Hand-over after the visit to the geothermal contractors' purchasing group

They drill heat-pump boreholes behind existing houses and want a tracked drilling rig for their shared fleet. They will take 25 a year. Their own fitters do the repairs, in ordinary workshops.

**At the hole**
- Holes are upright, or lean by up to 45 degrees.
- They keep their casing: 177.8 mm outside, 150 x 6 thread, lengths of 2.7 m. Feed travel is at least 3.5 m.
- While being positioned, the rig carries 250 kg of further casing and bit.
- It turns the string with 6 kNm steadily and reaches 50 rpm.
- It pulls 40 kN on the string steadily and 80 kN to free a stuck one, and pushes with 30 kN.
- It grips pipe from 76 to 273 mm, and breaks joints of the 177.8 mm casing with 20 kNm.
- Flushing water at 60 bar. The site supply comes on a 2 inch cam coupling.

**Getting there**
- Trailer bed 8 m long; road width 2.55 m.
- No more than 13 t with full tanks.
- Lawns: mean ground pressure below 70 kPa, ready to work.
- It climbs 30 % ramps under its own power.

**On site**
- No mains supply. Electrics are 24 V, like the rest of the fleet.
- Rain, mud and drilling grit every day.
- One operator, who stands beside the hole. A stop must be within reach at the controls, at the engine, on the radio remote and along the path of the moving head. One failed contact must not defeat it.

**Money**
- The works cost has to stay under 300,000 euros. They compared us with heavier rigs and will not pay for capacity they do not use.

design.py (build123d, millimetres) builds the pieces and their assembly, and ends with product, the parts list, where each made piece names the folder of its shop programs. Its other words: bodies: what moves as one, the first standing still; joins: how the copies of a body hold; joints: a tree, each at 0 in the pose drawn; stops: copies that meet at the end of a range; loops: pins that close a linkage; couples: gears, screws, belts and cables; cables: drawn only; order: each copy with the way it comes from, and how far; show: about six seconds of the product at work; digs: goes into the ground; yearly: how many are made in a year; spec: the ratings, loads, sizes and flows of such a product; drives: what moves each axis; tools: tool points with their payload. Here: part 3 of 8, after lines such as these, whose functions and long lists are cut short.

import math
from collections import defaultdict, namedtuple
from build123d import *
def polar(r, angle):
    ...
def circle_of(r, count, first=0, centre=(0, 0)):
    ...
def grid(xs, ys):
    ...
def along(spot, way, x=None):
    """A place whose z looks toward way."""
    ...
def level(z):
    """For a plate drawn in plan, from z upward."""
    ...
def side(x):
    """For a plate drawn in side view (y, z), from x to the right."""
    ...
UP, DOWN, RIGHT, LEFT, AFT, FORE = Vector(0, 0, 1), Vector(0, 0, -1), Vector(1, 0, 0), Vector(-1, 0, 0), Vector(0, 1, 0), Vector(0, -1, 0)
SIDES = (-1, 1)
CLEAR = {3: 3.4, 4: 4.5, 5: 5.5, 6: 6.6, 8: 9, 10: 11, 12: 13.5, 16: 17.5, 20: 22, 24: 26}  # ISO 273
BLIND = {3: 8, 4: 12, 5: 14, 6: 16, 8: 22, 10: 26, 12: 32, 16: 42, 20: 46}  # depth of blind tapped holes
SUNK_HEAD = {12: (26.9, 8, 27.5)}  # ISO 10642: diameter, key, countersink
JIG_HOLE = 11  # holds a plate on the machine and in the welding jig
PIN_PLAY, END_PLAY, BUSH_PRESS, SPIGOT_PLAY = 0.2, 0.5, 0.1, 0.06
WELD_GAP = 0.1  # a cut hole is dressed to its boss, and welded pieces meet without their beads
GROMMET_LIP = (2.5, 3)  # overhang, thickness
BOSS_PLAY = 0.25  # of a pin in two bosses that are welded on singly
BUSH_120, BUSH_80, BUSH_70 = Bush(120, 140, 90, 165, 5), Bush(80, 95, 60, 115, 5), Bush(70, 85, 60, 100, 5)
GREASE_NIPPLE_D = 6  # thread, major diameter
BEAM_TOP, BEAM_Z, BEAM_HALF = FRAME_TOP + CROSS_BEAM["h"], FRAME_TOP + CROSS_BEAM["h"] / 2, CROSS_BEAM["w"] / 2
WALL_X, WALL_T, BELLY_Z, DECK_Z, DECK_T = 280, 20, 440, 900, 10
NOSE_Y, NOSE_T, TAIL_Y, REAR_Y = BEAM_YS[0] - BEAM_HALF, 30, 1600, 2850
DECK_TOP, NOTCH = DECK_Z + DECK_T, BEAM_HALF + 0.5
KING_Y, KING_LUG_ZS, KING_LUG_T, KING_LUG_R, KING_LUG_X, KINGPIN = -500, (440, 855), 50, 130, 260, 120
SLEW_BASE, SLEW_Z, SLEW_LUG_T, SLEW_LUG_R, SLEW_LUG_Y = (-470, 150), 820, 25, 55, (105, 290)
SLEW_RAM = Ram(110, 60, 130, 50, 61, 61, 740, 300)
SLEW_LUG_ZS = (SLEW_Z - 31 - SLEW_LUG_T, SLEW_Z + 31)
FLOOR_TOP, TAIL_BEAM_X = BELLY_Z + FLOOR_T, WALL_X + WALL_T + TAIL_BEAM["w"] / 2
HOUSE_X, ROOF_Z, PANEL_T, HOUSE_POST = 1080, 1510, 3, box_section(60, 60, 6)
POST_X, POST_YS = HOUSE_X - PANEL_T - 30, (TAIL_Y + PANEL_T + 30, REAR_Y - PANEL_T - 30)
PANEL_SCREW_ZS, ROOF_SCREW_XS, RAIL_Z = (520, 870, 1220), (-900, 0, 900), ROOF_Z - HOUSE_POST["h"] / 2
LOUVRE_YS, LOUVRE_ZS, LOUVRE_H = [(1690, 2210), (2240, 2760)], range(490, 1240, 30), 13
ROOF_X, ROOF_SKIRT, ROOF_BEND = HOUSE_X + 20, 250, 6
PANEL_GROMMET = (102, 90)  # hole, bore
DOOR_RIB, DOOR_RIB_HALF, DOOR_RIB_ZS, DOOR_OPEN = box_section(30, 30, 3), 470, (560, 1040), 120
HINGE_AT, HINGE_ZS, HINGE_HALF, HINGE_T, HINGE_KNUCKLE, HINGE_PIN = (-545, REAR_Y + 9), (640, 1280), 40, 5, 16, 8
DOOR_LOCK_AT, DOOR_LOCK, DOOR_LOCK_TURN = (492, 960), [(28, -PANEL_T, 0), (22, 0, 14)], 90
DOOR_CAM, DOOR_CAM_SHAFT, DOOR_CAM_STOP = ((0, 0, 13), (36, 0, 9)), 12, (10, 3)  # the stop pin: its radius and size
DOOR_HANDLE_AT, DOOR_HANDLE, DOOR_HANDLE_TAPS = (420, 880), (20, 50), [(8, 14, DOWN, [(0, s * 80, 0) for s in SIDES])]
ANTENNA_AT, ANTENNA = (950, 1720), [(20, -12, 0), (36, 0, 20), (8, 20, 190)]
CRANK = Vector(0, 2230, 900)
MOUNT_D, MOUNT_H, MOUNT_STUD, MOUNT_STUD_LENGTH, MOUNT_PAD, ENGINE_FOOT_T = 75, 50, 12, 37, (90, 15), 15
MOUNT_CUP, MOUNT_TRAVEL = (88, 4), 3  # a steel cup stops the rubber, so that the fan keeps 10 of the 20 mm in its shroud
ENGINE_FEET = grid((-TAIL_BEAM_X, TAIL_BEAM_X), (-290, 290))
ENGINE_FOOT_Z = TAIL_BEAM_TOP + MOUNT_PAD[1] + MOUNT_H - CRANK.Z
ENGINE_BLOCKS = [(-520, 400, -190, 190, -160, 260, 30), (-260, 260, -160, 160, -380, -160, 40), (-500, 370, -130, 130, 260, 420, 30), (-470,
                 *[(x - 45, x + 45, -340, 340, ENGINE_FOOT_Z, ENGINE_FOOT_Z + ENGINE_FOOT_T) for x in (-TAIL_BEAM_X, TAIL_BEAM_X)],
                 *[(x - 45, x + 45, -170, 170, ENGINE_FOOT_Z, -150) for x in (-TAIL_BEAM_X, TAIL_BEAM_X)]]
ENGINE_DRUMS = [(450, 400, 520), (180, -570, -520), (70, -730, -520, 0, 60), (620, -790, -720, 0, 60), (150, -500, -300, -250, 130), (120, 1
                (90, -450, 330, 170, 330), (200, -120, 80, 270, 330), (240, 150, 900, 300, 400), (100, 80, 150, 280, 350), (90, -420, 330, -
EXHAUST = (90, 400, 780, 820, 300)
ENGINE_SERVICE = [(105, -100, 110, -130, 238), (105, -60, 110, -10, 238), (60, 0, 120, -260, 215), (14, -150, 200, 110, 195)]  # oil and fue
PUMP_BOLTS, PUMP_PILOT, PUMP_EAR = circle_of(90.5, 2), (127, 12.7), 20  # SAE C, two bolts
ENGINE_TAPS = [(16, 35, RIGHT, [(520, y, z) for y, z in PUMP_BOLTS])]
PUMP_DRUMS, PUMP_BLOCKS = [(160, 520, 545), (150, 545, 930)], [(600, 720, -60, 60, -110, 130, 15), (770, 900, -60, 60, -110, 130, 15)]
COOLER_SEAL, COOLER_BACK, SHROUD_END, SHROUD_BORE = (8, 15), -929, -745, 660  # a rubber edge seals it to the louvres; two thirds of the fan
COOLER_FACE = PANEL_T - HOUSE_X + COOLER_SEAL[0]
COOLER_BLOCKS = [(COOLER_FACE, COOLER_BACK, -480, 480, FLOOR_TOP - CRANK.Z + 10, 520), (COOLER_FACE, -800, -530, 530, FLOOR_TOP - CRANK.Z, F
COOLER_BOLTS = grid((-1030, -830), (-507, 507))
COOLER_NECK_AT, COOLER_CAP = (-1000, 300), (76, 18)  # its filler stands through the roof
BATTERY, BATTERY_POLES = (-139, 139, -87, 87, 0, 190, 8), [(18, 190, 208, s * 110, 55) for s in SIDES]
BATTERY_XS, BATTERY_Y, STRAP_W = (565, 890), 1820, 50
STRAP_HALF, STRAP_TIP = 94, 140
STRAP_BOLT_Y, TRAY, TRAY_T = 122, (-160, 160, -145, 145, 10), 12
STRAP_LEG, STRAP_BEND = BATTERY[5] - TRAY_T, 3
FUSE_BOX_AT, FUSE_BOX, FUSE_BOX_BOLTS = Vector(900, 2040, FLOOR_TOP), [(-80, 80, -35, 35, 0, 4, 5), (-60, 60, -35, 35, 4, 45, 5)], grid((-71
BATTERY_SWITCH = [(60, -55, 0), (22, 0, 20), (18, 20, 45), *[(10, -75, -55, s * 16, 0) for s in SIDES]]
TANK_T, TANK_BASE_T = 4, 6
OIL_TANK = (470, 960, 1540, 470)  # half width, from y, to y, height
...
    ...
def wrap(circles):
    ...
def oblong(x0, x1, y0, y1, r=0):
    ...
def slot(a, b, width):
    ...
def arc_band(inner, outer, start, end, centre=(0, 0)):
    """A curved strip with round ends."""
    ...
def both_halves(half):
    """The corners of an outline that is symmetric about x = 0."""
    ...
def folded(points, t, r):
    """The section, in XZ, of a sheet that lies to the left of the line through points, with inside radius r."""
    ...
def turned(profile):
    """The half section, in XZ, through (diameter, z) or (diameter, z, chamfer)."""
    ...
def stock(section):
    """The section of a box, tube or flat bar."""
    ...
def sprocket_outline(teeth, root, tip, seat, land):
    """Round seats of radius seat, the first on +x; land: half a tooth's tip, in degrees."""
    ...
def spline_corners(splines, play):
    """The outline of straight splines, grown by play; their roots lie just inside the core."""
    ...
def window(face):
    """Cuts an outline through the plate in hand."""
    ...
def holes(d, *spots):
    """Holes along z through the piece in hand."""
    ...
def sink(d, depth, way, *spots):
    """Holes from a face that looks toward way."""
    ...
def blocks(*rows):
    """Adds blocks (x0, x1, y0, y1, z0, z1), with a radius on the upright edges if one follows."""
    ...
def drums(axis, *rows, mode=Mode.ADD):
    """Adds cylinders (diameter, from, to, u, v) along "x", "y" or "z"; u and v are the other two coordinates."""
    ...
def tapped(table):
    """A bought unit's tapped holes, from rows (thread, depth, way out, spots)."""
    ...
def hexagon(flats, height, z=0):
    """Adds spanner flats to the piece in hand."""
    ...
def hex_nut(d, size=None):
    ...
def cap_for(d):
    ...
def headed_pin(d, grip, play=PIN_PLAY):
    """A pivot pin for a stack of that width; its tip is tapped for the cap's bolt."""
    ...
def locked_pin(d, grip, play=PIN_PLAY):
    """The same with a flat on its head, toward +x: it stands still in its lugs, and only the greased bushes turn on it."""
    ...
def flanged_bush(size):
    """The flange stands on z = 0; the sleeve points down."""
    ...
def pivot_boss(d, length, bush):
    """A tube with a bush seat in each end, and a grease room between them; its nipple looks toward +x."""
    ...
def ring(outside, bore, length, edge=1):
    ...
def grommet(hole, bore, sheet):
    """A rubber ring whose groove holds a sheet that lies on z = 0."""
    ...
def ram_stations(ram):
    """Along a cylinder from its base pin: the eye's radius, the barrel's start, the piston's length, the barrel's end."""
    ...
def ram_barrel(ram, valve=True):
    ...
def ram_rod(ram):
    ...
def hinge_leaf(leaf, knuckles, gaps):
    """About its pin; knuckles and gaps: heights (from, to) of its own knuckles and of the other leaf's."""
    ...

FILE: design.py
def make_door_hinge_base():
    """Its two horns stop the open door."""
    ends, face = [(-HINGE_HALF, -HINGE_HALF / 2), (HINGE_HALF / 2, HINGE_HALF)], REAR_Y + PANEL_T + HINGE_T - HINGE_AT[1]
    horn = [Vector(x, face + 0.02).rotate(Axis.Z, DOOR_OPEN) for x in (0, HINGE_KNUCKLE)]
    with BuildPart() as base:
        add(hinge_leaf(0, ends, [(ends[0][1], ends[1][0])]))
        for low, high in ends:
            extrude(level(low) * outline([*[(p.X, p.Y) for p in horn], (2 - HINGE_KNUCKLE, face - HINGE_T), (0, face - HINGE_T)]), high - low)
        drums("z", (HINGE_PIN, -HINGE_HALF, HINGE_HALF))
    return base.part


def make_door_hinge_leaf():
    half = HINGE_HALF / 2 - 0.1
    with BuildPart() as leaf:
        add(hinge_leaf(1, [(-half, half)], [(-HINGE_HALF, -half), (half, HINGE_HALF)]))
        holes(HINGE_PIN + 0.1, (0, 0))
    return leaf.part


def make_door_lock():
    """z = 0 is the door's inner face."""
    r, pin = DOOR_CAM_STOP
    with BuildPart() as lock:
        drums("z", *DOOR_LOCK)
        holes(DOOR_CAM_SHAFT + 0.1, (0, 0))
        extrude(level(-PANEL_T) * arc_band(r - pin / 2 - 0.02, r + pin / 2 + 0.02, 0, DOOR_LOCK_TURN), PANEL_T - 0.5, mode=Mode.SUBTRACT)
    return lock.part


def make_door_lock_cam():
    (r, pin), top = DOOR_CAM_STOP, DOOR_LOCK[1][2] + 0.1
    with BuildPart() as cam:
        extrude(level(-PANEL_T) * wrap(list(DOOR_CAM)), -4)
        drums("z", (DOOR_CAM_SHAFT, -PANEL_T, top), (DOOR_CAM_SHAFT + 6, top, top + 2), (pin, -PANEL_T, -1, r, 0))
        blocks((-4, 4, -4, 4, top, top + 10))
    return cam.part


def make_door_handle():
    (d, high), (low, top) = DOOR_HANDLE, [y for _, y, _ in DOOR_HANDLE_TAPS[0][3]]
    with BuildPart() as handle:
        with BuildLine(Plane.YZ) as path:
            FilletPolyline((low, 0), (low, high), (top, high), (top, 0), radius=d)
        with BuildSketch(Pos(0, low)):
            Circle(d / 2)
        sweep(path=path.line)
        tapped(DOOR_HANDLE_TAPS)
    return handle.part


def make_antenna():
    with BuildPart() as antenna:
        drums("z", *ANTENNA)
    return antenna.part


def make_louvre_panel():
    with BuildPart() as panel:
        extrude(oblong(TAIL_Y + PANEL_T, REAR_Y - PANEL_T, FLOOR_TOP, ROOF_Z), PANEL_T)
        extrude([slot((a, z), (b, z), LOUVRE_H) for a, b in LOUVRE_YS for z in LOUVRE_ZS], PANEL_T, mode=Mode.SUBTRACT)
        holes(CLEAR[6], *grid(POST_YS, PANEL_SCREW_ZS))
    return panel.part


def make_roof():
    """Drawn upside down, as it lies on the brake."""
    middle = (TAIL_Y + REAR_Y) / 2
    with BuildPart() as roof:
        extrude(folded([(-ROOF_X, ROOF_SKIRT), (-ROOF_X, 0), (ROOF_X, 0), (ROOF_X, ROOF_SKIRT)], PANEL_T, ROOF_BEND), REAR_Y - middle, both=True)
        holes(CLEAR[6], *grid(ROOF_SCREW_XS, [middle - y for y in POST_YS]))
        holes(EXHAUST[0] + 30, (EXHAUST[3], middle - CRANK.Y - EXHAUST[4]))
        holes(PANEL_GROMMET[0], (COOLER_NECK_AT[0], middle - CRANK.Y - COOLER_NECK_AT[1]))
        holes(ANTENNA[0][0] + 0.5, (ANTENNA_AT[0], middle - ANTENNA_AT[1]))
    return roof.part


def make_engine_mount():
    cup, floor = MOUNT_CUP
    with BuildPart() as mount:
        drums("z", (cup, 0, MOUNT_H - MOUNT_TRAVEL))
        drums("z", (MOUNT_D + 2 * MOUNT_TRAVEL, floor, MOUNT_H), mode=Mode.SUBTRACT)
        drums("z", (MOUNT_D, 0, MOUNT_H), (MOUNT_STUD, -MOUNT_STUD_LENGTH, MOUNT_H + MOUNT_STUD_LENGTH))
    return mount.part


def make_diesel_engine():
    with BuildPart() as engine:
        blocks(*ENGINE_BLOCKS)
        drums("x", *ENGINE_DRUMS)
        drums("z", EXHAUST, *ENGINE_SERVICE)
        sink(EXHAUST[0] - 6, 200, UP, (*EXHAUST[3:], EXHAUST[2]))
        sink(CLEAR[12], ENGINE_FOOT_T, DOWN, *[(x, y, ENGINE_FOOT_Z) for x, y in ENGINE_FEET])
        sink(PUMP_PILOT[0] + SPIGOT_PLAY, PUMP_PILOT[1] + 1, RIGHT, (PUMP_DRUMS[0][1], 0, 0))
        tapped(ENGINE_TAPS)
    return engine.part


def make_main_pump():
    (d, face, back), ears = PUMP_DRUMS[0], [(*spot, PUMP_EAR) for spot in PUMP_BOLTS]
    with BuildPart() as pump:
        for ear in ears:
            extrude(side(face) * wrap([(0, 0, d / 2), ear]), back - face)
        drums("x", *PUMP_DRUMS[1:], (PUMP_PILOT[0], face - PUMP_PILOT[1], face))
        blocks(*PUMP_BLOCKS)
        drums("x", *[(CLEAR[16], *PUMP_DRUMS[0][1:], y, z) for y, z in PUMP_BOLTS], mode=Mode.SUBTRACT)
    return pump.part


def make_cooler():
    (thick, wide), (_, _, y0, y1, z0, z1) = COOLER_SEAL, COOLER_BLOCKS[0]
    with BuildPart() as cooler:
        blocks(*COOLER_BLOCKS, (COOLER_FACE - thick, COOLER_FACE, y0, y1, z0, z1))
        extrude(side(COOLER_FACE - thick) * oblong(y0 + wide, y1 - wide, z0 + wide, z1 - wide), thick, mode=Mode.SUBTRACT)
        neck = ROOF_Z + PANEL_T + GROMMET_LIP[1] - CRANK.Z
        drums("z", (PANEL_GROMMET[1], z1, neck, *COOLER_NECK_AT), (COOLER_CAP[0], neck, neck + COOLER_CAP[1], *COOLER_NECK_AT))
        drums("x", (SHROUD_BORE, COOLER_BACK, SHROUD_END, *ENGINE_DRUMS[3][3:]), mode=Mode.SUBTRACT)
        holes(CLEAR[10], *COOLER_BOLTS)
    return cooler.part


def make_battery():
    with BuildPart() as battery:
        blocks(BATTERY)
        drums("z", *BATTERY_POLES)
    return battery.part


def make_battery_tray():
    with BuildPart() as tray:
        extrude(oblong(*TRAY), TRAY_T)
        window(oblong(*[v + math.copysign(END_PLAY, v) for v in BATTERY[:4]], 4))
        holes(8, *[(0, s * STRAP_BOLT_Y) for s in SIDES])
    return tray.part


def make_battery_strap():
    """Drawn upside down."""
    leg = STRAP_LEG
    with BuildPart() as strap:
        extrude(folded([(-STRAP_TIP, leg), (-STRAP_HALF, leg), (-STRAP_HALF, 0), (STRAP_HALF, 0), (STRAP_HALF, leg), (STRAP_TIP, leg)], PANEL_T, STRAP_BEND), STRAP_W / 2, both=True)
        holes(CLEAR[8], *[(s * STRAP_BOLT_Y, 0) for s in SIDES])
    return strap.part


def make_fuse_box():
    with BuildPart() as box:
        blocks(*FUSE_BOX)
        holes(CLEAR[6], *FUSE_BOX_BOLTS)
    return box.part


def make_battery_switch():
    with BuildPart() as switch:
        drums("z", *BATTERY_SWITCH)
    return switch.part


def tank_shell(tank, ports):
    """Top and sides, drawn upside down."""
    half, start, end, high = tank
    with BuildPart() as shell:
        extrude(folded([(-half, high), (-half, 0), (half, 0), (half, high)], TANK_T, 6), (end - start) / 2, both=True)
        for x, y in ports:
            holes(TANK_PORT, (x, (start + end) / 2 - y))
    return shell.part


def tank_end(tank):
    half, high = tank[0] - TANK_T, tank[3] - TANK_T
    with BuildPart() as end:
        extrude(outline(both_halves([(half, 0), (half, high, 8)])), TANK_T)
    return end.part


def tank_base(tank, bolts, drain):
    with BuildPart() as base:
        extrude(oblong(bolts[0][0] - 22, bolts[-1][0] + 22, tank[1] - 10, tank[2] + 10, 10), TANK_BASE_T)
        holes(CLEAR[10], *bolts)
        holes(DRAIN_THREAD[0], drain)
    return base.part


def make_oil_tank_shell():
    return tank_shell(OIL_TANK, [FILTER_AT, FILLER_AT])


def make_oil_tank_end():
    return tank_end(OIL_TANK)


def make_oil_tank_outlet_end():
    with BuildPart() as end:
        add(tank_end(OIL_TANK))
        holes(OUTLET["d"] + WELD_GAP, (OUTLET_AT[0], OUTLET_AT[1] - DECK_TOP - TANK_BASE_T))
    return end.part


def make_oil_tank_outlet():
    with BuildPart() as stub:
        extrude(stock(OUTLET), OUTLET_YS[1] - OUTLET_YS[0])
    return stub.part


def make_oil_tank_baffle():
    with BuildPart() as baffle:
        extrude(oblong(*BAFFLE), TANK_T)
    return baffle.part


def make_oil_tank_base():
    return tank_base(OIL_TANK, OIL_TANK_BOLTS, OIL_DRAIN)


def make_fuel_tank_shell():
    return tank_shell(FUEL_TANK, [FUEL_FILLER_AT])


def make_fuel_tank_end():
    return tank_end(FUEL_TANK)


def make_fuel_tank_base():
    return tank_base(FUEL_TANK, FUEL_TANK_BOLTS, FUEL_DRAIN)


def make_fuel_tank_bearer():
    with BuildPart() as bearer:
        extrude(stock(FUEL_BEARER), WALL_X, both=True)
        sink(10, FUEL_BEARER["h"], AFT, *[(0, FUEL_BEARER["h"] / 2, s * FUEL_TANK_BOLTS[-1][0]) for s in SIDES])
    return bearer.part


def make_tank_flange():
    with BuildPart() as flange:
        drums("z", (TANK_FLANGE[0], 0, TANK_FLANGE[1]))
        holes(TANK_PORT, (0, 0))
        sink(8, TANK_FLANGE_TAP, UP, *[(x, y, TANK_FLANGE[1]) for x, y in FILTER_BOLTS])
    return flange.part


def make_drain_plug():
    with BuildPart() as plug:
        drums("z", (DRAIN_THREAD[0], -DRAIN_THREAD[1], 0), (DRAIN_COLLAR[0], 0, DRAIN_COLLAR[1]))
        hexagon(*DRAIN_HEX, DRAIN_COLLAR[1])
    return plug.part


def tank_fitting(rows):
    with BuildPart() as fitting:
        drums("z", *rows)
        holes(CLEAR[8], *FILTER_BOLTS)
    return fitting.part


def make_return_filter():
    return tank_fitting(FILTER_DRUMS)


def make_oil_filler():
    return tank_fitting(FILLER_DRUMS)

def make_fuel_filler():
    return tank_fitting(FUEL_FILLER_DRUMS)


def make_valve_bank():
    with BuildPart() as bank:
        blocks(VALVE_FEET, VALVE_BODY, *[(x + VALVE_COIL[0], x + VALVE_COIL[1], *VALVE_COIL[2:]) for x in VALVE_XS])
        with Locations(*[(x, y, VALVE_PORT[1]) for x, y in grid(VALVE_XS, (-VALVE_PORT_Y, VALVE_PORT_Y))]):
            Cylinder(VALVE_PORT[0] / 2, 2 * (VALVE_PORT[2] - VALVE_PORT[1]))
        holes(CLEAR[10], *VALVE_BOLTS)
    return bank.part


def make_pilot_valve_block():
    with BuildPart() as block:
        blocks(PILOT_BLOCK, (-20, 20, -70, -30, PILOT_BLOCK[4] - 45, PILOT_BLOCK[4]))
        drums("y", *PILOT_COILS)
        tapped(PILOT_TAPS)
    return block.part


def make_pump_stand_leg():
    with BuildPart() as leg:
        extrude(stock(STAND), STAND_Z - BEAM_TOP)
    return leg.part


def make_pump_stand_arm():
    with BuildPart() as arm:
        extrude(stock(STAND), STAND_X + STAND["w"] / 2 - STAND_END - 15)
    return arm.part


def make_pump_table():
    with BuildPart() as table:
        extrude(oblong(*TABLE), TABLE_T)
        holes(CLEAR[16], *[(FLUSH_AT.X + x, FLUSH_AT.Y + y) for x, y in FLUSH_BOLTS])
        holes(TABLE_GROMMET[0], BEACON_AT)
    return table.part


def make_table_grommet():
    return grommet(*TABLE_GROMMET, TABLE_T)


def make_flushing_pump():
    with BuildPart() as pump:
        blocks(*FLUSH_BLOCKS, *FLUSH_MOTOR)
        drums("y", *FLUSH_DRUMS, FLUSH_INLET)
        drums("y", (FLUSH_INLET_BORE, *FLUSH_INLET[1:]), mode=Mode.SUBTRACT)
        drums("z", *FLUSH_CAPS, FLUSH_FILLER)
        drums("y", *FLUSH_RODS, *FLUSH_STUDS)
        drums("x", FLUSH_COVER, *FLUSH_PLUGS, *[(16, -200, -192, y, z) for y, z in circle_of(68, 6, 0, FLUSH_COVER[3:])])
        sink(CLEAR[16], FLUSH_BLOCKS[1][5], DOWN, *[(x, y, 0) for x, y in FLUSH_BOLTS])
        tapped(FLUSH_TAPS)
    return pump.part


def make_eye_bolt():
    outside, bore, collar, high, shank = EYE_BOLT
    with BuildPart() as eye:
        drums("z", (20, -shank, 0), (collar, 0, high))
        with Locations(along((0, 0, high + bore / 2 + 4), FORE)):
            Torus((outside + bore) / 4, (outside - bore) / 4)
    return eye.part


def make_beacon_pole():
    with BuildPart() as pole:
        extrude(stock(BEACON_POLE), BEACON_Z - BEACON_SEAT[1] - TABLE_TOP)
    return pole.part


def make_beacon_seat():
    with BuildPart() as seat:
        drums("z", (BEACON_SEAT[0], 0, BEACON_SEAT[1]))
        holes(12, (0, 0))
    return seat.part


def make_beacon_base():
    with BuildPart() as base:
        drums("z", *BEACON_BASE)
    return base.part


def make_beacon_dome():
    with BuildPart() as dome:
        revolve(turned(BEACON_DOME), Axis.Z)
    return dome.part


def make_cabinet():
    inside = CABINET[1] - CABINET_WALL
    with BuildPart() as box:
        blocks(CABINET)
        extrude(Pos(0, 0, CABINET_WALL) * oblong(-inside, inside, -inside, inside, 6), CABINET[5], mode=Mode.SUBTRACT)
        drums("z", *[(22, 0, CABINET[5], x, y) for x, y in CABINET_SCREWS], *[(STANDOFF[2], 0, z, x, y) for x, y, z in CABINET_TAPS[1][3]])
        drums("y", *[(30, CABINET[2] - 20, CABINET[2], x, 60) for x in CABINET_GLANDS])
        sink(18, 30, FORE, *[(x, CABINET[2] - 20, 60) for x in CABINET_GLANDS])
        sink(CLEAR[8], CABINET_WALL, DOWN, *[(x, y, 0) for x, y in CABINET_BOLTS])
        tapped(CABINET_TAPS)
    return box.part


def make_cabinet_lid():
    with BuildPart() as lid:
        blocks((*CABINET[:5], CABINET_WALL, CABINET[6]))
        holes(CLEAR[5], *CABINET_SCREWS)
    return lid.part


def make_controller():
    with BuildPart() as unit:
        blocks(*CONTROLLER)
        holes(CLEAR[5], *CONTROLLER_BOLTS)
    return unit.part


def make_radio_receiver():
    with BuildPart() as unit:
        blocks(*RADIO)
        drums("x", RADIO_SOCKET)
        holes(CLEAR[5], *RADIO_BOLTS)
    return unit.part


def make_fuse_block():
    with BuildPart() as unit:
        blocks(*FUSES)
        holes(CLEAR[5], *FUSES_BOLTS)
    return unit.part


def make_stop_relay_board():
    with BuildPart() as board:
        extrude(oblong(*BOARD), BOARD_T)
        holes(3.2, *BOARD_HOLES)
    return board.part


def make_stop_button():
    with BuildPart() as button:
        drums("z", *STOP_BUTTON)
    return button.part


def make_ring_nut():
    return ring(*STOP_NUT, 0.5)


def make_kingpin():
    return locked_pin(KINGPIN, KING_GRIP)


def make_boom_pin():
    return locked_pin(BOOM_PIN, 2 * (CHEEK_X + CHEEK_T))


def make_lift_pin():
    return headed_pin(LIFT_RAM.pin, LIFT_GRIP)


def make_tilt_base_pin():
    return locked_pin(TILT_RAM.pin, TILT_BASE_GRIP, BOSS_PLAY)


def make_tilt_rod_pin():
    return locked_pin(TILT_RAM.pin, 2 * (CHEEK_X + CHEEK_T))


def make_slew_pin():
    return locked_pin(SLEW_RAM.pin, SLEW_LUG_ZS[1] + SLEW_LUG_T - SLEW_LUG_ZS[0])


def make_swing_base_pin():
    return locked_pin(SWING_RAM.pin, SWING_RAM.base_eye + 2 * (END_PLAY + SWING_LUG_T))


def make_swing_rod_pin():
    return locked_pin(SWING_RAM.pin, SWING_BOSS[2] + END_PLAY + SWING_RAM.rod_eye)


def make_king_boss():
    return pivot_boss(KING_BOSS_D, KING_BOSS, BUSH_120)


def make_boom_boss():
    return pivot_boss(BOSS_D, BOOM_BOSS, BUSH_80)


def make_lift_boss():
    return pivot_boss(*LIFT_BOSS, BUSH_70)


def make_lug_boss_70():
    return ring(*LUG_BOSS_70)


def make_post_cheek():
    with BuildPart() as cheek:
        extrude(wrap(POST_CHEEK), CHEEK_T)
        holes(BOOM_PIN, BOOM_PIVOT)
        holes(LIFT_BOSS[0] + WELD_GAP, LIFT_BASE)
        holes(JIG_HOLE, *POST_CHEEK_JIG)
    return cheek.part


def make_post_web():
    with BuildPart() as web:
        extrude(outline(both_halves(POST_WEB)), POST_WEB_T)
        holes(KING_BOSS_D + WELD_GAP, (0, 0))
    return web.part


def make_post_breast_plate():
    with BuildPart() as plate:
        extrude(oblong(-CHEEK_X, CHEEK_X, POST_WEB_ZS[0] + 10, POST_WEB_ZS[1] + POST_WEB_T - 10), POST_BREAST_T)
    return plate.part


def make_slew_lever():
    with BuildPart() as lever:
        extrude(wrap([(*SLEW_TIP, SLEW_LUG_R + 8), *[(-CHEEK_X - CHEEK_T, y, 0) for y in SLEW_LEVER_YS]]), SLEW_LUG_T)
        holes(SLEW_RAM.pin, SLEW_TIP)
        holes(JIG_HOLE, *SLEW_LEVER_JIG)
    return lever.part


def make_hose_bulkhead():
    x0, x1, low, high, r = BULKHEAD
    with BuildPart() as plate:
        extrude(outline([(x0, low), (x1, low), (x1, high, r), (x0, high, r)]), HOSE_PLATE_T)
        holes(UNION[0] + 0.5, *BULKHEAD_PORTS)
    return plate.part


def make_bulkhead_union():
    d, flats, high, stub = UNION
    with BuildPart() as union:
        hexagon(flats, high)
        drums("z", (d, -stub - HOSE_PLATE_T, high + stub))
        holes(UNION_BORE, (0, 0))
    return union.part


def make_union_nut():
    return hex_nut(UNION[0], (UNION[1], UNION_NUT_T))


def make_boom_side():
    with BuildPart() as plate:
        extrude(slot((-BOOM_LENGTH, 0), (0, 0), 2 * BOOM_HALF), BOOM_SIDE_T)
        extrude(wrap([(0, 0, BOOM_HALF), (*TILT_BASE, TILT_EAR_R), (TILT_EAR_RUN, BOOM_HALF, 0)]), BOOM_SIDE_T)
        holes(BOSS_D + WELD_GAP, (0, 0), (-BOOM_LENGTH, 0))
        holes(LIFT_BOSS[0] + WELD_GAP, LIFT_TIP)
        holes(LUG_BOSS_70[0] + WELD_GAP, TILT_BASE)
    return plate.part


def make_boom_flange():
    with BuildPart() as plate:
        extrude(oblong(-BOOM_X, BOOM_X, *BOOM_FLANGE_YS), BOOM_FLANGE_T)
    return plate.part


def make_boom_lower_flange():
    with BuildPart() as plate:
        add(make_boom_flange())
        holes(NIPPLE_ACCESS, (0, LIFT_TIP[0]))
    return plate.part


def make_boom_diaphragm():
    """Carries the swung mast's torque from the side plates into all four walls of the box."""
    with BuildPart() as plate:
        with BuildSketch() as face:
            Rectangle(2 * BOOM_X - WELD_GAP, 2 * BOOM_FLANGE_Z - WELD_GAP)
            chamfer(face.vertices(), BOOM_DIAPHRAGM_SNIPE)
        extrude(amount=BOOM_FLANGE_T)
    return plate.part


def make_hose_hanger():
    with BuildPart() as hanger:
        extrude(wrap([(0, HANGER_FOOT, 0), (0, -HANGER_FOOT, 0), (*HANGER_AT, HANGER[0])]), HOSE_PLATE_T)
        holes(2 * HANGER[1], HANGER_AT)
    return hanger.part


def make_hose_collar():
    return grommet(2 * HANGER[1], COLLAR_BORE, HOSE_PLATE_T)


def make_tilt_cheek():
    with BuildPart() as cheek:
        extrude(wrap(TILT_CHEEK), CHEEK_T)
        window(oblong(2 * HEAD_BEAM_YS[0], HEAD_BEAM_YS[1] + ROOT_GAP, HEAD_BEAM_Z, SWING_FACE))
        holes(BOOM_PIN, (0, 0))
        holes(TILT_RAM.pin, TILT_TIP)
        holes(JIG_HOLE, *TILT_CHEEK_JIG)
    return cheek.part


def make_tilt_head_plate():
    with BuildPart() as plate:
        extrude(wrap([(0, SWING_Y, HEAD_PLATE_R), (*SWING_TIP, SWING_EAR_R)]), HEAD_PLATE_T)
        holes(SWING_HUB[0] + WELD_GAP, (0, SWING_Y))
        holes(SWING_BOSS[0] + WELD_GAP, SWING_TIP)
    return plate.part


def make_tilt_head_beam():
    """Carries the swing cylinder's boss across both cheeks."""
    fore, aft = HEAD_BEAM_YS
    with BuildPart() as beam:
        extrude(wrap([(*SWING_TIP, SWING_EAR_R), (HEAD_BEAM_X, aft, 0), (-HEAD_BEAM_X, aft, 0), (-HEAD_BEAM_X, fore, 0)]), HEAD_BEAM_T)
        holes(SWING_BOSS[0] + WELD_GAP, SWING_TIP)
    return beam.part


def make_swing_hub():
    return ring(*SWING_HUB)


def make_swing_boss():
    return ring(*SWING_BOSS)


def make_swing_bush():
    return flanged_bush(SWING_BUSH)


def make_swing_thrust_disc():
    with BuildPart() as disc:
        drums("z", (2 * DISC_R, 0, THRUST_T))
        holes(SWING_BUSH.bore + 1, (0, 0))
    return disc.part


def make_trunnion():
    d, length, (head, thick) = SWING_BUSH.bore - PIN_PLAY, DISC_T - DISC_RECESS[1] - TRUNNION_END, TRUNNION_HEAD
    with BuildPart() as trunnion:
        revolve(turned([(0, 0), (d, 0, 2), (d, length), (head, length, 1), (head, length + thick, 4), (0, length + thick)]), Axis.Z)
        sink(20, BLIND[20], DOWN, *TRUNNION_BOLTS)
        sink(GREASE_NIPPLE_D, TRUNNION_GREASE[1] + 6, DOWN, TRUNNION_NIPPLE)
        sink(TRUNNION_GREASE[0], d / 2 - TRUNNION_NIPPLE[0], RIGHT, (d / 2, 0, TRUNNION_GREASE[1]))
    return trunnion.part


def make_trunnion_shim():
    with BuildPart() as shim:
        drums("z", (SWING_BUSH.bore - 2, 0, TRUNNION_SHIM_T))
        holes(CLEAR[20], *TRUNNION_BOLTS)
        holes(15, TRUNNION_NIPPLE)
    return shim.part


def make_trunnion_cap():
    with BuildPart() as cap:
        drums("z", (TRUNNION_CAP[0], 0, TRUNNION_CAP[1]))
        holes(CLEAR[20], *TRUNNION_BOLTS)
        holes(25, TRUNNION_NIPPLE)
    return cap.part


def swing_disc_blank():
    with BuildPart() as disc:
        drums("z", (2 * DISC_R, 0, DISC_T))
        holes(SWING_BUSH.bore, (0, 0))
        holes(JIG_HOLE, *DISC_JIG)
    return disc.part


def make_swing_disc():
    with BuildPart() as disc:
        add(swing_disc_blank())
        sink(*DISC_RECESS, UP, (0, 0, DISC_T))
    return disc.part


def make_cradle_box():
    with BuildPart() as box:
        extrude(stock(CRADLE_BOX), CRADLE_YS[1] - CRADLE_YS[0])
        sink(10, CRADLE_BOX["wall"], LEFT, *[(MAST_VALVE_AT[0], z, MAST_VALVE_AT[1] + y - CRADLE_YS[0]) for z, y in MAST_VALVE_BOLTS])
    return box.part


def make_mast_valve_bank():
    with BuildPart() as bank:
        blocks(*MAST_VALVE)
        holes(CLEAR[10], *MAST_VALVE_BOLTS)
        tapped(FEED_RELIEF_TAPS)
    return bank.part


def make_feed_relief_block():
    with BuildPart() as block:
        blocks(FEED_RELIEF)
        drums("x", FEED_RELIEF_COIL)
        holes(CLEAR[8], *FEED_RELIEF_TAPS[0][3])
    return block.part


def make_cradle_end_plate():
    half, high = CRADLE_BOX["w"] / 2 + CRADLE_RIM, CRADLE_BOX["h"] / 2 + CRADLE_RIM
    with BuildPart() as plate:
        extrude(oblong(-half, half, -high, high, 20), CRADLE_END_T)
        window(wrap([(0, 0, SLIDE_RAM.tube / 2 + 1.5), (-(SLIDE_RAM.tube + SLIDE_PIPE) / 2, 0, SLIDE_PIPE)]))
        holes(20, *SLIDE_FLANGE_BOLTS)
    return plate.part


def make_cradle_diaphragm():
    half, high = [CRADLE_BOX[size] / 2 - CRADLE_BOX["wall"] - WELD_GAP / 2 for size in "wh"]
    with BuildPart() as plate:
        extrude(oblong(-half, half, -high, high, CRADLE_BOX["r"] - CRADLE_BOX["wall"]), DIAPHRAGM_T)
    return plate.part


def make_cradle_head_plate():
    half, high = CRADLE_BOX["w"] / 2 + CRADLE_RIM, CRADLE_BOX["h"] / 2 + CRADLE_RIM
    with BuildPart() as plate:
        extrude(oblong(-half, SWING_LUG[-1][0], -high, high, 20), CRADLE_END_T)
    return plate.part


def make_cradle_saddle():
    with BuildPart() as plate:
        extrude(oblong(-GUIDE_EDGE, GUIDE_EDGE, -GUIDE_LENGTH / 2, GUIDE_LENGTH / 2), SADDLE_T)
        holes(CLEAR[16], *grid((-GUIDE_BOLT_X, GUIDE_BOLT_X), GUIDE_BOLT_YS))
    return plate.part


def make_swing_base_lug():
    with BuildPart() as lug:
        extrude(outline(SWING_LUG), SWING_LUG_T)
        holes(SWING_RAM.pin, SWING_BASE)
        holes(JIG_HOLE, *SWING_LUG_JIG)
    return lug.part


def guide_leaf(shape, t):
    with BuildPart() as leaf:
        extrude(oblong(*shape), t)
        holes(CLEAR[16], *grid((0,), GUIDE_BOLT_YS))
    return leaf.part


def make_wear_pad():
    with BuildPart() as pad:
        extrude(oblong(-RETAINER["w"] / 2 - PAD_SHIFT, SPACER["w"] / 2, -GUIDE_LENGTH / 2, GUIDE_LENGTH / 2, 3), PAD_T)
        window(oblong(*[v + math.copysign(PAD_PLAY, v) for v in PAD_INSERT]))
    return pad.part


def make_pad_insert():
    return guide_leaf(PAD_INSERT, PAD_T)


def make_guide_shim():
    return guide_leaf((-SPACER["w"] / 2, SPACER["w"] / 2, -GUIDE_LENGTH / 2, GUIDE_LENGTH / 2, 3), SHIM_T)


def guide_bar(section, d, shift):
    with BuildPart() as bar:
        extrude(stock(section), GUIDE_LENGTH / 2, both=True)
        sink(d, section["h"], AFT, *[(shift, section["h"] / 2, z) for z in GUIDE_BOLT_YS])
    return bar.part


def guide_spacer_blank():
    return guide_bar(SPACER, SPACER_HOLE, 0)


def make_guide_spacer():
    with BuildPart() as spacer:
        add(guide_spacer_blank())
        with Locations((-SPACER["w"] / 2, 0, 0)):
            Box(2 * SIDE_NOTCH[1], SPACER["h"], SIDE_NOTCH[0], mode=Mode.SUBTRACT)
    return spacer.part


def make_side_pad():
    half, high = SIDE_NOTCH[0] / 2 - SIDE_PLAY, SPACER["h"] / 2
    with BuildPart() as pad:
        extrude(oblong(-half, half, -high, high, 2), PAD_T)
    return pad.part


def make_guide_retainer():
    return guide_bar(RETAINER, 16, PAD_SHIFT)


def make_slew_cylinder_barrel():
    return ram_barrel(SLEW_RAM)


def make_slew_cylinder_rod():
    return ram_rod(SLEW_RAM)


def make_lift_cylinder_barrel():
    return ram_barrel(LIFT_RAM)


def make_lift_cylinder_rod():
    return ram_rod(LIFT_RAM)


def make_tilt_cylinder_barrel():
    return ram_barrel(TILT_RAM)


def make_tilt_cylinder_rod():
    return ram_rod(TILT_RAM)


def make_swing_cylinder_barrel():
    return ram_barrel(SWING_RAM)


def make_swing_cylinder_rod():
    return ram_rod(SWING_RAM)


def make_slide_cylinder_barrel():
    _, neck, _, end = ram_stations(SLIDE_RAM)
    (long, wide, high), face = SLIDE_VALVE, end - SLIDE_FLANGE_T
    with BuildPart() as barrel:
        add(ram_barrel(SLIDE_RAM, valve=False))
        extrude(Plane.YZ.offset(face) * oblong(*SLIDE_FLANGE), SLIDE_FLANGE_T)
        blocks((face, face + long, SLIDE_FLANGE[0] - wide, SLIDE_FLANGE[0], -high / 2, high / 2))
        drums("x", (SLIDE_PIPE, neck + SLIDE_PIPE, face, 1 - (SLIDE_RAM.tube + SLIDE_PIPE) / 2, 0))
        drums("x", (SLIDE_RAM.rod + 0.1, face, end), *[(CLEAR[20], 0, end, y, z) for y, z in SLIDE_FLANGE_BOLTS], mode=Mode.SUBTRACT)
    return barrel.part


def make_slide_cylinder_rod():
    return ram_rod(SLIDE_RAM)


def make_mast_foot_box():
    with BuildPart() as box:
        extrude(stock(MAST_BOX), FOOT_BOX[1] - FOOT_BOX[0])
    return box.part


def make_mast_diaphragm():
    """Carries a breakout bracket's moment into all four walls of the foot box."""
    wide, high = [MAST_BOX[size] - 2 * MAST_BOX["wall"] - WELD_GAP for size in "wh"]
    with BuildPart() as plate:
        with BuildSketch() as face:
            Rectangle(wide, high)
            chamfer(face.vertices(), MAST_DIAPHRAGM_SNIPE)
        extrude(amount=MAST_DIAPHRAGM_T)
    return plate.part


def make_mast_box():
    with BuildPart() as box:
        extrude(stock(MAST_BOX), MAIN_BOX[1] - MAIN_BOX[0])
        sink(10, MAST_BOX["wall"], LEFT, *[(-MAST_X, BOX_MID - z, y + v - MAIN_BOX[0]) for y in RACK_YS for v, z in RACK_BOLTS])
        sink(6, MAST_BOX["wall"], RIGHT, *[(MAST_X, 0, INCLINOMETER_AT[1] + v - MAIN_BOX[0]) for v, _ in INCLINOMETER_BOLTS])
        sink(8, MAST_BOX["wall"], AFT, *[(x, MAST_BOX["h"] / 2, y - MAIN_BOX[0]) for y in CLIP_YS for x, _ in CLIP_BOLTS])
    return box.part


def make_feed_guide():
    with BuildPart() as bar:
        extrude(stock(BAR), MAIN_BOX[1] - BED_BAR_END)
    return bar.part


def make_slide_guide():
    with BuildPart() as bar:
        extrude(stock(BAR), SLIDE_BAR_END)
    return bar.part


def make_chain_rail():
    with BuildPart() as bar:
        extrude(stock(CHAIN_RAIL), MAIN_BOX[1] - MAIN_BOX[0])
    return bar.part


def make_mast_skid():
    with BuildPart() as bar:
        extrude(stock(SKID), SKID_YS[1] - SKID_YS[0])
    return bar.part


def make_clamp_bed_bar():
    with BuildPart() as bar:
        extrude(stock(BAR), BED_BAR_END)
        sink(20, BAR["h"], AFT, *[(BED_BOLT_X - BAR_X, BAR["h"] / 2, y) for pair in BED_BOLT_YS for y in pair])
    return bar.part


def make_mast_foot_plate():
    with BuildPart() as plate:
        extrude(outline(both_halves(FOOT_PLATE)), FOOT_PLATE_T)
    return plate.part


def make_return_wheel_cheek():
    with BuildPart() as cheek:
        extrude(oblong(FOOT_BOX[1], MAIN_BOX[0], BOX_LOW, BOX_TOP), MAST_CHEEK_T)
        window(slot((RETURN_Y - CHAIN_PITCH, FEED_Z), (RETURN_Y, FEED_Z), RETURN_PIN + 2 * END_PLAY))
    return cheek.part


def make_take_up_block():
    with BuildPart() as block:
        extrude(oblong(*TAKE_UP), TAKE_UP_T)
        holes(RETURN_PIN, (0, 0))
        holes(JIG_HOLE, *TAKE_UP_JIG)
    return block.part


def make_take_up_lug():
    with BuildPart() as lug:
        extrude(stock(TAKE_UP_LUG), TAKE_UP_LUG_HALF, both=True)
        sink(20, TAKE_UP_LUG["h"], AFT, (0, TAKE_UP_LUG["h"] / 2, 0))
    return lug.part


def make_mast_top_cheek():
    with BuildPart() as cheek:
        extrude(wrap([(MAIN_BOX[1], BOX_TOP, 0), (MAIN_BOX[1], BOX_LOW, 0), (FEED_Y, FEED_Z, TOP_CHEEK_R)]), MAST_CHEEK_T)
        holes(FEED_SPIGOT, (FEED_Y, FEED_Z))
        holes(16, *[(FEED_Y + y, FEED_Z + z) for y, z in FEED_BOLTS])
        holes(JIG_HOLE, *[(MAIN_BOX[1] + 35, BOX_MID + s * 85) for s in SIDES])
    return cheek.part


def make_slide_lug():
    with BuildPart() as lug:
        extrude(wrap([(SLIDE_PIN_Y, SLIDE_Z, SLIDE_LUG_R), (SLIDE_PIN_Y + SLIDE_LUG_Y, BOX_LOW, 0), (SLIDE_PIN_Y - SLIDE_LUG_Y, BOX_LOW, 0)]), SLIDE_LUG_T)
        holes(SLIDE_RAM.pin, (SLIDE_PIN_Y, SLIDE_Z))
        holes(JIG_HOLE, *[(SLIDE_PIN_Y + s * 35, z) for s, z in grid(SIDES, (BOX_LOW - 45, SLIDE_Z + 55))])
    return lug.part


def make_slide_load_pin():
    (d, length), head = LOAD_PIN_PLUG, cap_for(SLIDE_RAM.pin)[1]
    with BuildPart() as pin:
        add(locked_pin(SLIDE_RAM.pin, SLIDE_GRIP))
        drums("z", (d, -head - length, -head))
    return pin.part


def make_return_wheel_pin():
    return headed_pin(RETURN_PIN, 2 * (MAST_X + TAKE_UP_T), NEEDLE_PLAY)


def chain_places():
    """Where each link of the feed chain lies, in side view."""
    top = [Vector(RETURN_Y + k * CHAIN_PITCH, CHAIN_Z) for k in range(FEED_SPAN)]
    half = top + [Vector(FEED_Y, FEED_Z) + Vector(*polar(FEED_R, 90 - 360 * k / FEED_TEETH)) for k in range(FEED_TEETH // 2)]
    pins = half + [Vector(RETURN_Y + FEED_Y, 2 * FEED_Z) - p for p in half]
    return [Location((a + b) / 2, (0, 0, math.degrees(math.atan2(b.Y - a.Y, b.X - a.X)))) for a, b in zip(pins, pins[1:] + pins[:1])]

def make_feed_chain():
    end = CHAIN_PITCH / 2
    plate = slot((-end, 0), (end, 0), CHAIN_PLATE)
    with BuildPart() as inner:
        for low, high in CHAIN_INNER:
            extrude(Pos(0, 0, low) * plate, high - low)
        drums("z", *[(CHAIN_ROLLER, CHAIN_INNER[0][1], CHAIN_INNER[-1][0], s * end, 0) for s in SIDES])
        holes(CHAIN_PIN, (-end, 0), (end, 0))
    with BuildPart() as outer:
        for low, high in CHAIN_OUTER:
            extrude(Pos(0, 0, low) * plate, high - low)
        drums("z", *[(CHAIN_PIN - 0.1, CHAIN_OUTER[0][1], CHAIN_OUTER[1][0], s * end, 0) for s in SIDES])
    return Part(Compound([(outer if k % 2 else inner).part.solid().moved(place) for k, place in enumerate(chain_places())]).wrapped)


def chain_wheel(bore, hub, rim):
    with BuildPart() as wheel:
        drums("z", (FEED_HUB[0], -hub / 2, hub / 2))
        for z in CHAIN_ROWS:
            extrude(Pos(0, 0, z) * rim, FEED_TOOTH_W / 2, both=True)
        holes(bore, (0, 0))
    return wheel.part


def make_return_wheel():
    return chain_wheel(RETURN_PIN, RETURN_HUB, Face(Wire.make_circle(FEED_ROOT)))


def make_return_wheel_spacer():
    return ring(*RETURN_SPACER)


def make_feed_sprocket():
    with BuildPart() as sprocket:
        add(chain_wheel(FEED_SPLINES.core, FEED_HUB[1], sprocket_outline(FEED_TEETH, FEED_ROOT, FEED_TIP, CHAIN_ROLLER / 2 + 0.2, 1.2)))
        window(outline(spline_corners(FEED_SPLINES, 0.04)))
    return sprocket.part


def make_feed_stop():
    with BuildPart() as block:
        extrude(stock(FEED_STOP), FEED_STOP_HALF, both=True)
    return block.part


def make_feed_gearbox():
    with BuildPart() as gearbox:
        drums("z", *FEED_GEARBOX)
        blocks(*FEED_MOTOR_HEAD)
        drums("z", *[(14, 235, 245, x, y) for x, y in circle_of(108, 12)])
        drums("z", (FEED_SHAFT + 0.1, -MAST_CHEEK_T, 60), (FEED_SHAFT + 20.1, 59.9, 120.1), *[(CLEAR[16], 0, 22, x, y) for x, y in FEED_BOLTS], mode=Mode.SUBTRACT)
    return gearbox.part


def make_feed_shaft():
    with BuildPart() as shaft:
        drums("z", (FEED_SHAFT - PIN_PLAY, 5 - 2 * MAST_X - FEED_HOUSING[2][1], 60), (FEED_SHAFT + 20, 60, 120))
        drums("z", (FEED_SPLINES.core - 0.04, -MAST_X - FEED_SPLINES_HALF, -MAST_X + FEED_SPLINES_HALF))
        extrude(level(-MAST_X) * outline(spline_corners(FEED_SPLINES, -0.04)), FEED_SPLINES_HALF, both=True)
    return shaft.part


def make_feed_bearing_housing():
    (spigot, low), (flange, top), (neck, end) = FEED_HOUSING
    seat = low + BUSH_70.thick
    with BuildPart() as housing:
        revolve(turned([(BUSH_70.outside, seat, 1), (spigot, seat, 1), (spigot, 0), (flange, 0, 1), (flange, top, 1), (neck, top), (neck, end, 1), (BUSH_70.outside, end, 1)]), Axis.Z)
        holes(CLEAR[16], *FEED_BOLTS)
        sink(5, BLIND[5], UP, *[(x, y, end) for x, y in ENCODER_TAPS])
        sink(GREASE_NIPPLE_D, neck / 2, RIGHT, (neck / 2, 0, FEED_NIPPLE_Z))
    return housing.part


def make_depth_encoder():
    with BuildPart() as encoder:
        drums("z", *ENCODER)
        holes(CLEAR[5], *ENCODER_TAPS)
    return encoder.part


def make_inclinometer():
    with BuildPart() as sensor:
        blocks(*INCLINOMETER)
        holes(CLEAR[6], *INCLINOMETER_BOLTS)
    return sensor.part


def make_hose_clip():
    with BuildPart() as clip:
        blocks(CLIP)
        drums("y", *[(d, *CLIP[2:4], -x, CLIP[5] / 2) for x, d in CLIP_BORES], mode=Mode.SUBTRACT)
        holes(CLEAR[8], *CLIP_BOLTS)
    return clip.part


def make_hook_arm():
    with BuildPart() as arm:
        extrude(outline(HOOK_ARM), HOOK_T)
    return arm.part


def make_tool_hook():
    with BuildPart() as hook:
        extrude(arc_band(24, 46, 130, 385, HOOK_AT), HOOK_T)
        extrude(slot(circle_of(35, 1, 135, HOOK_AT)[0], (HOOK_AT[0] + 5, HOOK_ARM[1][1] - 20), 26), HOOK_T)
    return hook.part


def make_clamp_valve_arm():
    with BuildPart() as arm:
        extrude(outline(BLOCK_ARM), COVER_T)
        holes(CLEAR[10], *[(BLOCK_AT.X + x, BLOCK_AT.Z + z) for x, _, z in BLOCK_TAPS[0][3]])
    return arm.part


def make_clamp_valve():
    with BuildPart() as block:
        blocks(*CLAMP_VALVE)
        drums("y", *[(44, -85, -60, x, z) for x, z in BLOCK_PORTS])
        sink(32, 20, FORE, *[(x, -85, z) for x, z in BLOCK_PORTS])
        tapped(BLOCK_TAPS)
    return block.part


def make_trip_wire_arm():
    with BuildPart() as arm:
        extrude(outline(TRIP_ARM), TRIP_ARM_T)
        holes(CLEAR[8], *[(TRIP_AT[0] + x, TRIP_AT[1]) for x, _, _ in TRIP_TAPS[0][3]])
        holes(CLEAR[10], TRIP_AT)
    return arm.part


def make_trip_switch():
    with BuildPart() as switch:
        blocks(TRIP_SWITCH)
        drums("z", *TRIP_PLUNGER)
        drums("x", *TRIP_BUTTON)
        tapped(TRIP_TAPS)
    return switch.part


def make_trip_wire_anchor():
    with BuildPart() as anchor:
        drums("z", *TRIP_ANCHOR)
    return anchor.part


def clamp_plate(half):
    with BuildPart() as plate:
        extrude(outline(both_halves(half)), CLAMP_T)
        holes(2 * THROAT, (0, 0))
        for s in SIDES:
            window(outline([(s * x, z, r) for x, z, r in CLAMP_WINDOW]))
            holes(WING_PIN + 2, (s * WING_PIN_X, 0))
    return plate.part


def make_clamp_plate():
    with BuildPart() as plate:
        add(clamp_plate(CLAMP_OUTLINE))
        holes(CLEAR[20], *[(s * TIE_AT[0], TIE_AT[1]) for s in SIDES])
        holes(16, *GUARD_RING_BOLTS)
    return plate.part


def make_breakout_plate():
    with BuildPart() as plate:
        add(clamp_plate(BREAKOUT_OUTLINE))
        extrude(wrap([(*BREAKOUT_TIP, BREAKOUT_EAR), (BREAKOUT_TIP[0] + 90, -80, 0), (BREAKOUT_TIP[0] - 120, -140, 0)]), CLAMP_T)
        holes(BREAKOUT_BOSS[0] + WELD_GAP, BREAKOUT_TIP)
        holes(12, *TURN_RING_BOLTS)
    return plate.part


def make_breakout_boss():
    return ring(*BREAKOUT_BOSS)


def make_jaw_guide():
    with BuildPart() as guide:
        extrude(oblong(*JAW_GUIDE, -CLAMP_GAP / 2, CLAMP_GAP / 2), JAW_GUIDE_T)
    return guide.part


def make_clamp_rib():
    with BuildPart() as rib:
        extrude(oblong(-CLAMP_GAP / 2, CLAMP_GAP / 2, -JAW_HALF - END_PLAY - JAW_GUIDE_T, RIB_TOP), RIB_T)
        holes(JAW_RAM.tube + 1, (0, 0))
    return rib.part


def make_wing_cover():
    with BuildPart() as cover:
        extrude(oblong(0, math.dist(*WING[-2:]), -CLAMP_GAP / 2, CLAMP_GAP / 2), COVER_T)
        window(slot(*COVER_SLOT))
    return cover.part


def make_breakout_yoke():
    with BuildPart() as yoke:
        extrude(arc_band(*YOKE), YOKE_T)
    return yoke.part


def make_clamp_tie():
    with BuildPart() as tie:
        revolve(turned([(0, 0), (TIE_D, 0, 1), (TIE_D, CLAMP_GAP, 1), (0, CLAMP_GAP)]), Axis.Z)
        sink(20, BLIND[20], DOWN, (0, 0, 0))
        sink(20, BLIND[20], UP, (0, 0, CLAMP_GAP))
    return tie.part


def make_lug_boss_60():
    return ring(*LUG_BOSS_60, 2)


def bed(k):
    with BuildPart() as plate:
        extrude(oblong(-BED_X, BED_X, *BED_YS[k], 10), BED_T)
        holes(CLEAR[20], *grid((-BED_BOLT_X, BED_BOLT_X), BED_BOLT_YS[k]))
    return plate.part


def make_clamp_bed():
    return bed(0)


def make_breakout_bed():
    with BuildPart() as plate:
        add(bed(1))
        holes(CLEAR[20], *grid((-SADDLE_BOLT_X, SADDLE_BOLT_X), [sum(BED_YS[1]) / 2 + s * TURN_SADDLE_Y for s in SIDES]))
    return plate.part


def breakout_saddle_blank():
    with BuildPart() as saddle:
        extrude(outline(both_halves(SADDLE_OUTLINE)), TURN_SADDLE_T)
        holes(2 * THROAT, (0, 0))
        holes(JIG_HOLE, *SADDLE_JIG)
    return saddle.part


def make_breakout_saddle():
    """Its top face looks toward the clamp."""
    (x, y, z), (bore, thread, deep) = SADDLE_NIPPLE, SADDLE_GREASE
    with BuildPart() as saddle:
        add(breakout_saddle_blank())
        extrude(level(TURN_SADDLE_T) * arc_band(*SADDLE_GROOVE), SADDLE_GROOVE_DEEP, dir=DOWN, mode=Mode.SUBTRACT)
        for s in SIDES:
            sink(20, BLIND[20], FORE, (s * SADDLE_BOLT_X, BED_TOP, TURN_SADDLE_T / 2))
            sink(GREASE_NIPPLE_D, thread, RIGHT * s, (s * x, y, z))
            sink(bore, deep, RIGHT * s, (s * x, y, z))
    return saddle.part


def make_breakout_ring():
    with BuildPart() as band:
        extrude(arc_band(*TURN_RING), TURN_RING_T, dir=UP)
        with Locations(*[(x, y, TURN_RING_T) for x, y in TURN_RING_BOLTS]):
            CounterSinkHole(CLEAR[12] / 2, SUNK_HEAD[12][2] / 2, counter_sink_angle=90)
    return band.part


def make_throat_guard():
    with BuildPart() as band:
        extrude(arc_band(*GUARD_RING), GUARD_RING_T)
        holes(CLEAR[16], *GUARD_RING_BOLTS)
    return band.part


def make_breakout_bracket():
    with BuildPart() as bracket:
        extrude(outline(BREAKOUT_BRACKET), BRACKET_T)
        holes(BREAKOUT_RAM.pin, BREAKOUT_BASE)
        holes(JIG_HOLE, *BRACKET_JIG)
    return bracket.part


def make_jaw_block():
    half = JAW_HALF - JAW_TAIL_T
    with BuildPart() as block:
        extrude(oblong(-JAW_BLOCK_Y, JAW_BLOCK_Y, -half, half), NOSE_BLOCK_T)
        holes(CLEAR[20], (0, 0))
        holes(CLEAR[12], *grid(DIE_YS, (-DIE_SCREW_Z, DIE_SCREW_Z)))
    return block.part


def make_jaw_slide():
    with BuildPart() as plate:
        extrude(oblong(DIE_BACK - DIE_LIP, DIE_BACK + JAW_TAIL, END_PLAY - CLAMP_GAP / 2, CLAMP_GAP / 2 - END_PLAY, 4), JAW_TAIL_T)
    return plate.part


def make_jaw_cheek():
    with BuildPart() as plate:
        extrude(oblong(DIE_BACK + NOSE_BLOCK_T, DIE_BACK + JAW_TAIL - 5, JAW_TAIL_T - JAW_HALF, JAW_HALF - JAW_TAIL_T), JAW_TAIL_T)
    return plate.part


def die_tips():
    return [Vector(-abs(y) * math.tan(math.radians(DIE_VEE)), y) for y in range(-DIE_HALF, DIE_HALF + 1, DIE_TOOTH)]


def make_jaw_die():
    """The vee's apex is the origin; scallops leave teeth along the pipe."""
    tips = die_tips()
    with BuildPart() as die:
        with BuildSketch():
            with BuildLine():
                Polyline(tips[-1], (tips[-1].X, DIE_EDGE), (DIE_BACK, DIE_EDGE), (DIE_BACK, -DIE_EDGE), (tips[0].X, -DIE_EDGE), tips[0])
                for a, b in zip(tips, tips[1:]):
                    RadiusArc(a, b, -DIE_SCALLOP)
            make_face()
        extrude(amount=DIE_W, dir=UP)
        sink(12, 26, RIGHT, *[(DIE_BACK, s * DIE_SCREW_Z, DIE_W / 2) for s in SIDES])
    return die.part


def make_wing_pin():
    return headed_pin(WING_PIN, TIER_DEPTH + 2 * LUG_BOSS_60[2], BOSS_PLAY)


def make_breakout_rod_pin():
    return headed_pin(BREAKOUT_RAM.pin, TIER_DEPTH, BOSS_PLAY)


def make_breakout_base_pin():
    return headed_pin(BREAKOUT_RAM.pin, BREAKOUT_RAM.base_eye + 2 * (END_PLAY + BRACKET_T))


def make_jaw_cylinder_barrel():
    """The block under it holds the pilot check valve that keeps the grip."""
    _, neck, piston, _ = ram_stations(JAW_RAM)
    with BuildPart() as barrel:
        add(ram_barrel(JAW_RAM, valve=False))
        blocks((neck + 5, neck + 2.5 * piston, -35, 35, -JAW_RAM.tube / 2 - 15, -JAW_RAM.bore / 2 - 1))
    return barrel.part


def make_jaw_cylinder_rod():
    return ram_rod(JAW_RAM)


def make_breakout_cylinder_barrel():
    return ram_barrel(BREAKOUT_RAM)


def make_breakout_cylinder_rod():
    return ram_rod(BREAKOUT_RAM)


def make_rod_cradle_cylinder_barrel():
    return ram_barrel(RACK_RAM)


def make_rod_cradle_cylinder_rod():
    return ram_rod(RACK_RAM)


def make_rod_post_foot():
    with BuildPart() as foot:
        extrude(oblong(*RACK_FOOT), RACK_FOOT_T)
        holes(CLEAR[10], *RACK_BOLTS)
    return foot.part


def make_rod_post_side():
    with BuildPart() as plate:
        extrude(outline(RACK_OUTLINE), RACK_T)
        holes(RACK_PIN, RACK_PIVOT)
        holes(RACK_RAM.pin, RACK_BASE)
        holes(18, *RACK_HOLES)
    return plate.part


def make_rod_post_web():
    with BuildPart() as web:
        extrude(oblong(0, math.dist(*RACK_BACK), -RACK_GAP, RACK_GAP), RACK_WEB_T)
    return web.part


def make_rod_post_head():
    with BuildPart() as block:
        extrude(outline(RACK_HEAD), 2 * RACK_GAP)
        holes(RACK_PIN, RACK_PIVOT)
        sink(GREASE_NIPPLE_D, RACK_HEAD[1][1] - RACK_PIVOT[1], AFT, (RACK_PIVOT[0], RACK_HEAD[1][1], RACK_GAP))
    return block.part


def make_rod_cradle_arm():
    with BuildPart() as arm:
        extrude(arc_band(*ARM_BAND, ROD_CENTRE), ARM_T)
        drums("z", (2 * ARM_LOBE, 0, ARM_T, *RACK_PIVOT))
        holes(RACK_PIN, RACK_PIVOT)
        holes(RACK_RAM.pin, RACK_TIP)
        holes(CLEAR[12], ARM_TIE)
    return arm.part


def make_rod_cradle_liner():
    turn, r = LINER_ARC[1] - LINER_ARC[0] - 15, ARM_BAND[0] + 1
    leg = (r + LINER_T) * math.tan(math.radians(turn / 2)) + 15
    with BuildPart() as liner:
        extrude(folded([(-15, 0), (leg - 15, 0), (leg - 15 + polar(leg, turn)[0], polar(leg, turn)[1])], LINER_T, r), RACK_GAP + RACK_T + 1, both=True)
    return liner.part


def make_rod_claw():
    with BuildPart() as claw:
        extrude(outline(CLAW), CLAW_T)
        window(slot(*CLAW_SLOT))
    return claw.part


def make_rod_claw_stay():
    with BuildPart() as stay:
        drums("z", (CLAW_POST[0], 0, CLAW_POST[1]))
        holes(CLAW_POST[0] - 8, (0, 0))
    return stay.part


def make_rod_cradle_spacer():
    length = 2 * (RACK_GAP + RACK_T + 1)
    with BuildPart() as spacer:
        revolve(turned([(0, 0), (CLAW_POST[0], 0, 1), (CLAW_POST[0], length, 1), (0, length)]), Axis.Z)
        sink(12, BLIND[12], UP, (0, 0, length))
    return spacer.part


def make_rod_cradle_pin():
    return headed_pin(RACK_PIN, RACK_PIVOT_GRIP)


def make_rod_cradle_cylinder_pin():
    return headed_pin(RACK_RAM.pin, RACK_GRIP)


def make_carriage_plate():
    edge = HEAD_X + HEAD_SIDE_T
    with BuildPart() as plate:
        extrude(oblong(-edge, edge, *CARRIAGE_YS), CARRIAGE_T)
        holes(CLEAR[16], *[(s * GUIDE_BOLT_X, y + v) for s, y in grid(SIDES, CARRIAGE_GUIDE_YS) for v in GUIDE_BOLT_YS])
        window(oblong(-ANCHOR[0], ANCHOR[0], ANCHOR_Y - ANCHOR[1], ANCHOR_Y + ANCHOR[1]))
        holes(BUFFER_STUD[0], *grid(SWIVEL_BOLTS, (BUFFER_Y,)))
    return plate.part


def make_chain_anchor():
    """Two combs that reach between the rollers; z = 0 is the back, flush with the carriage's top."""
    half, long, high = ANCHOR
    with BuildPart() as comb:
        blocks((-long, long, -half, half, 0, high))
        with Locations(*[(x, 0, high) for x in ANCHOR_SLOT_XS]):
            Box(ANCHOR_SLOT[0], 2 * half, 2 * ANCHOR_SLOT[1], mode=Mode.SUBTRACT)
        with Locations((0, 0, high)):
            Box(2 * long, ANCHOR_GROOVE[0], 2 * ANCHOR_GROOVE[1], mode=Mode.SUBTRACT)
    return comb.part


def make_head_side_plate():
    with BuildPart() as plate:
        extrude(outline(HEAD_SIDE), HEAD_SIDE_T)
        holes(CLEAR[20], *grid((CASE_BOLT_Y,), CASE_BOLT_ZS))
    return plate.part


def make_carriage_apron():
    with BuildPart() as apron:
        extrude(outline(both_halves(APRON)), APRON_T)
    return apron.part


def case_shape(t, inset=0):
    with BuildPart() as shape:
        drums("z", (2 * (CASE_R - inset), 0, t))
        extrude(slot((0, 0), PINION_AT, 2 * (LOBE_R - inset)), t)
    return shape.part


def gear_case_wall_blank(t):
    with BuildPart() as wall:
        add(case_shape(t))
        add(case_shape(t, CASE_WALL), mode=Mode.SUBTRACT)
    return wall.part
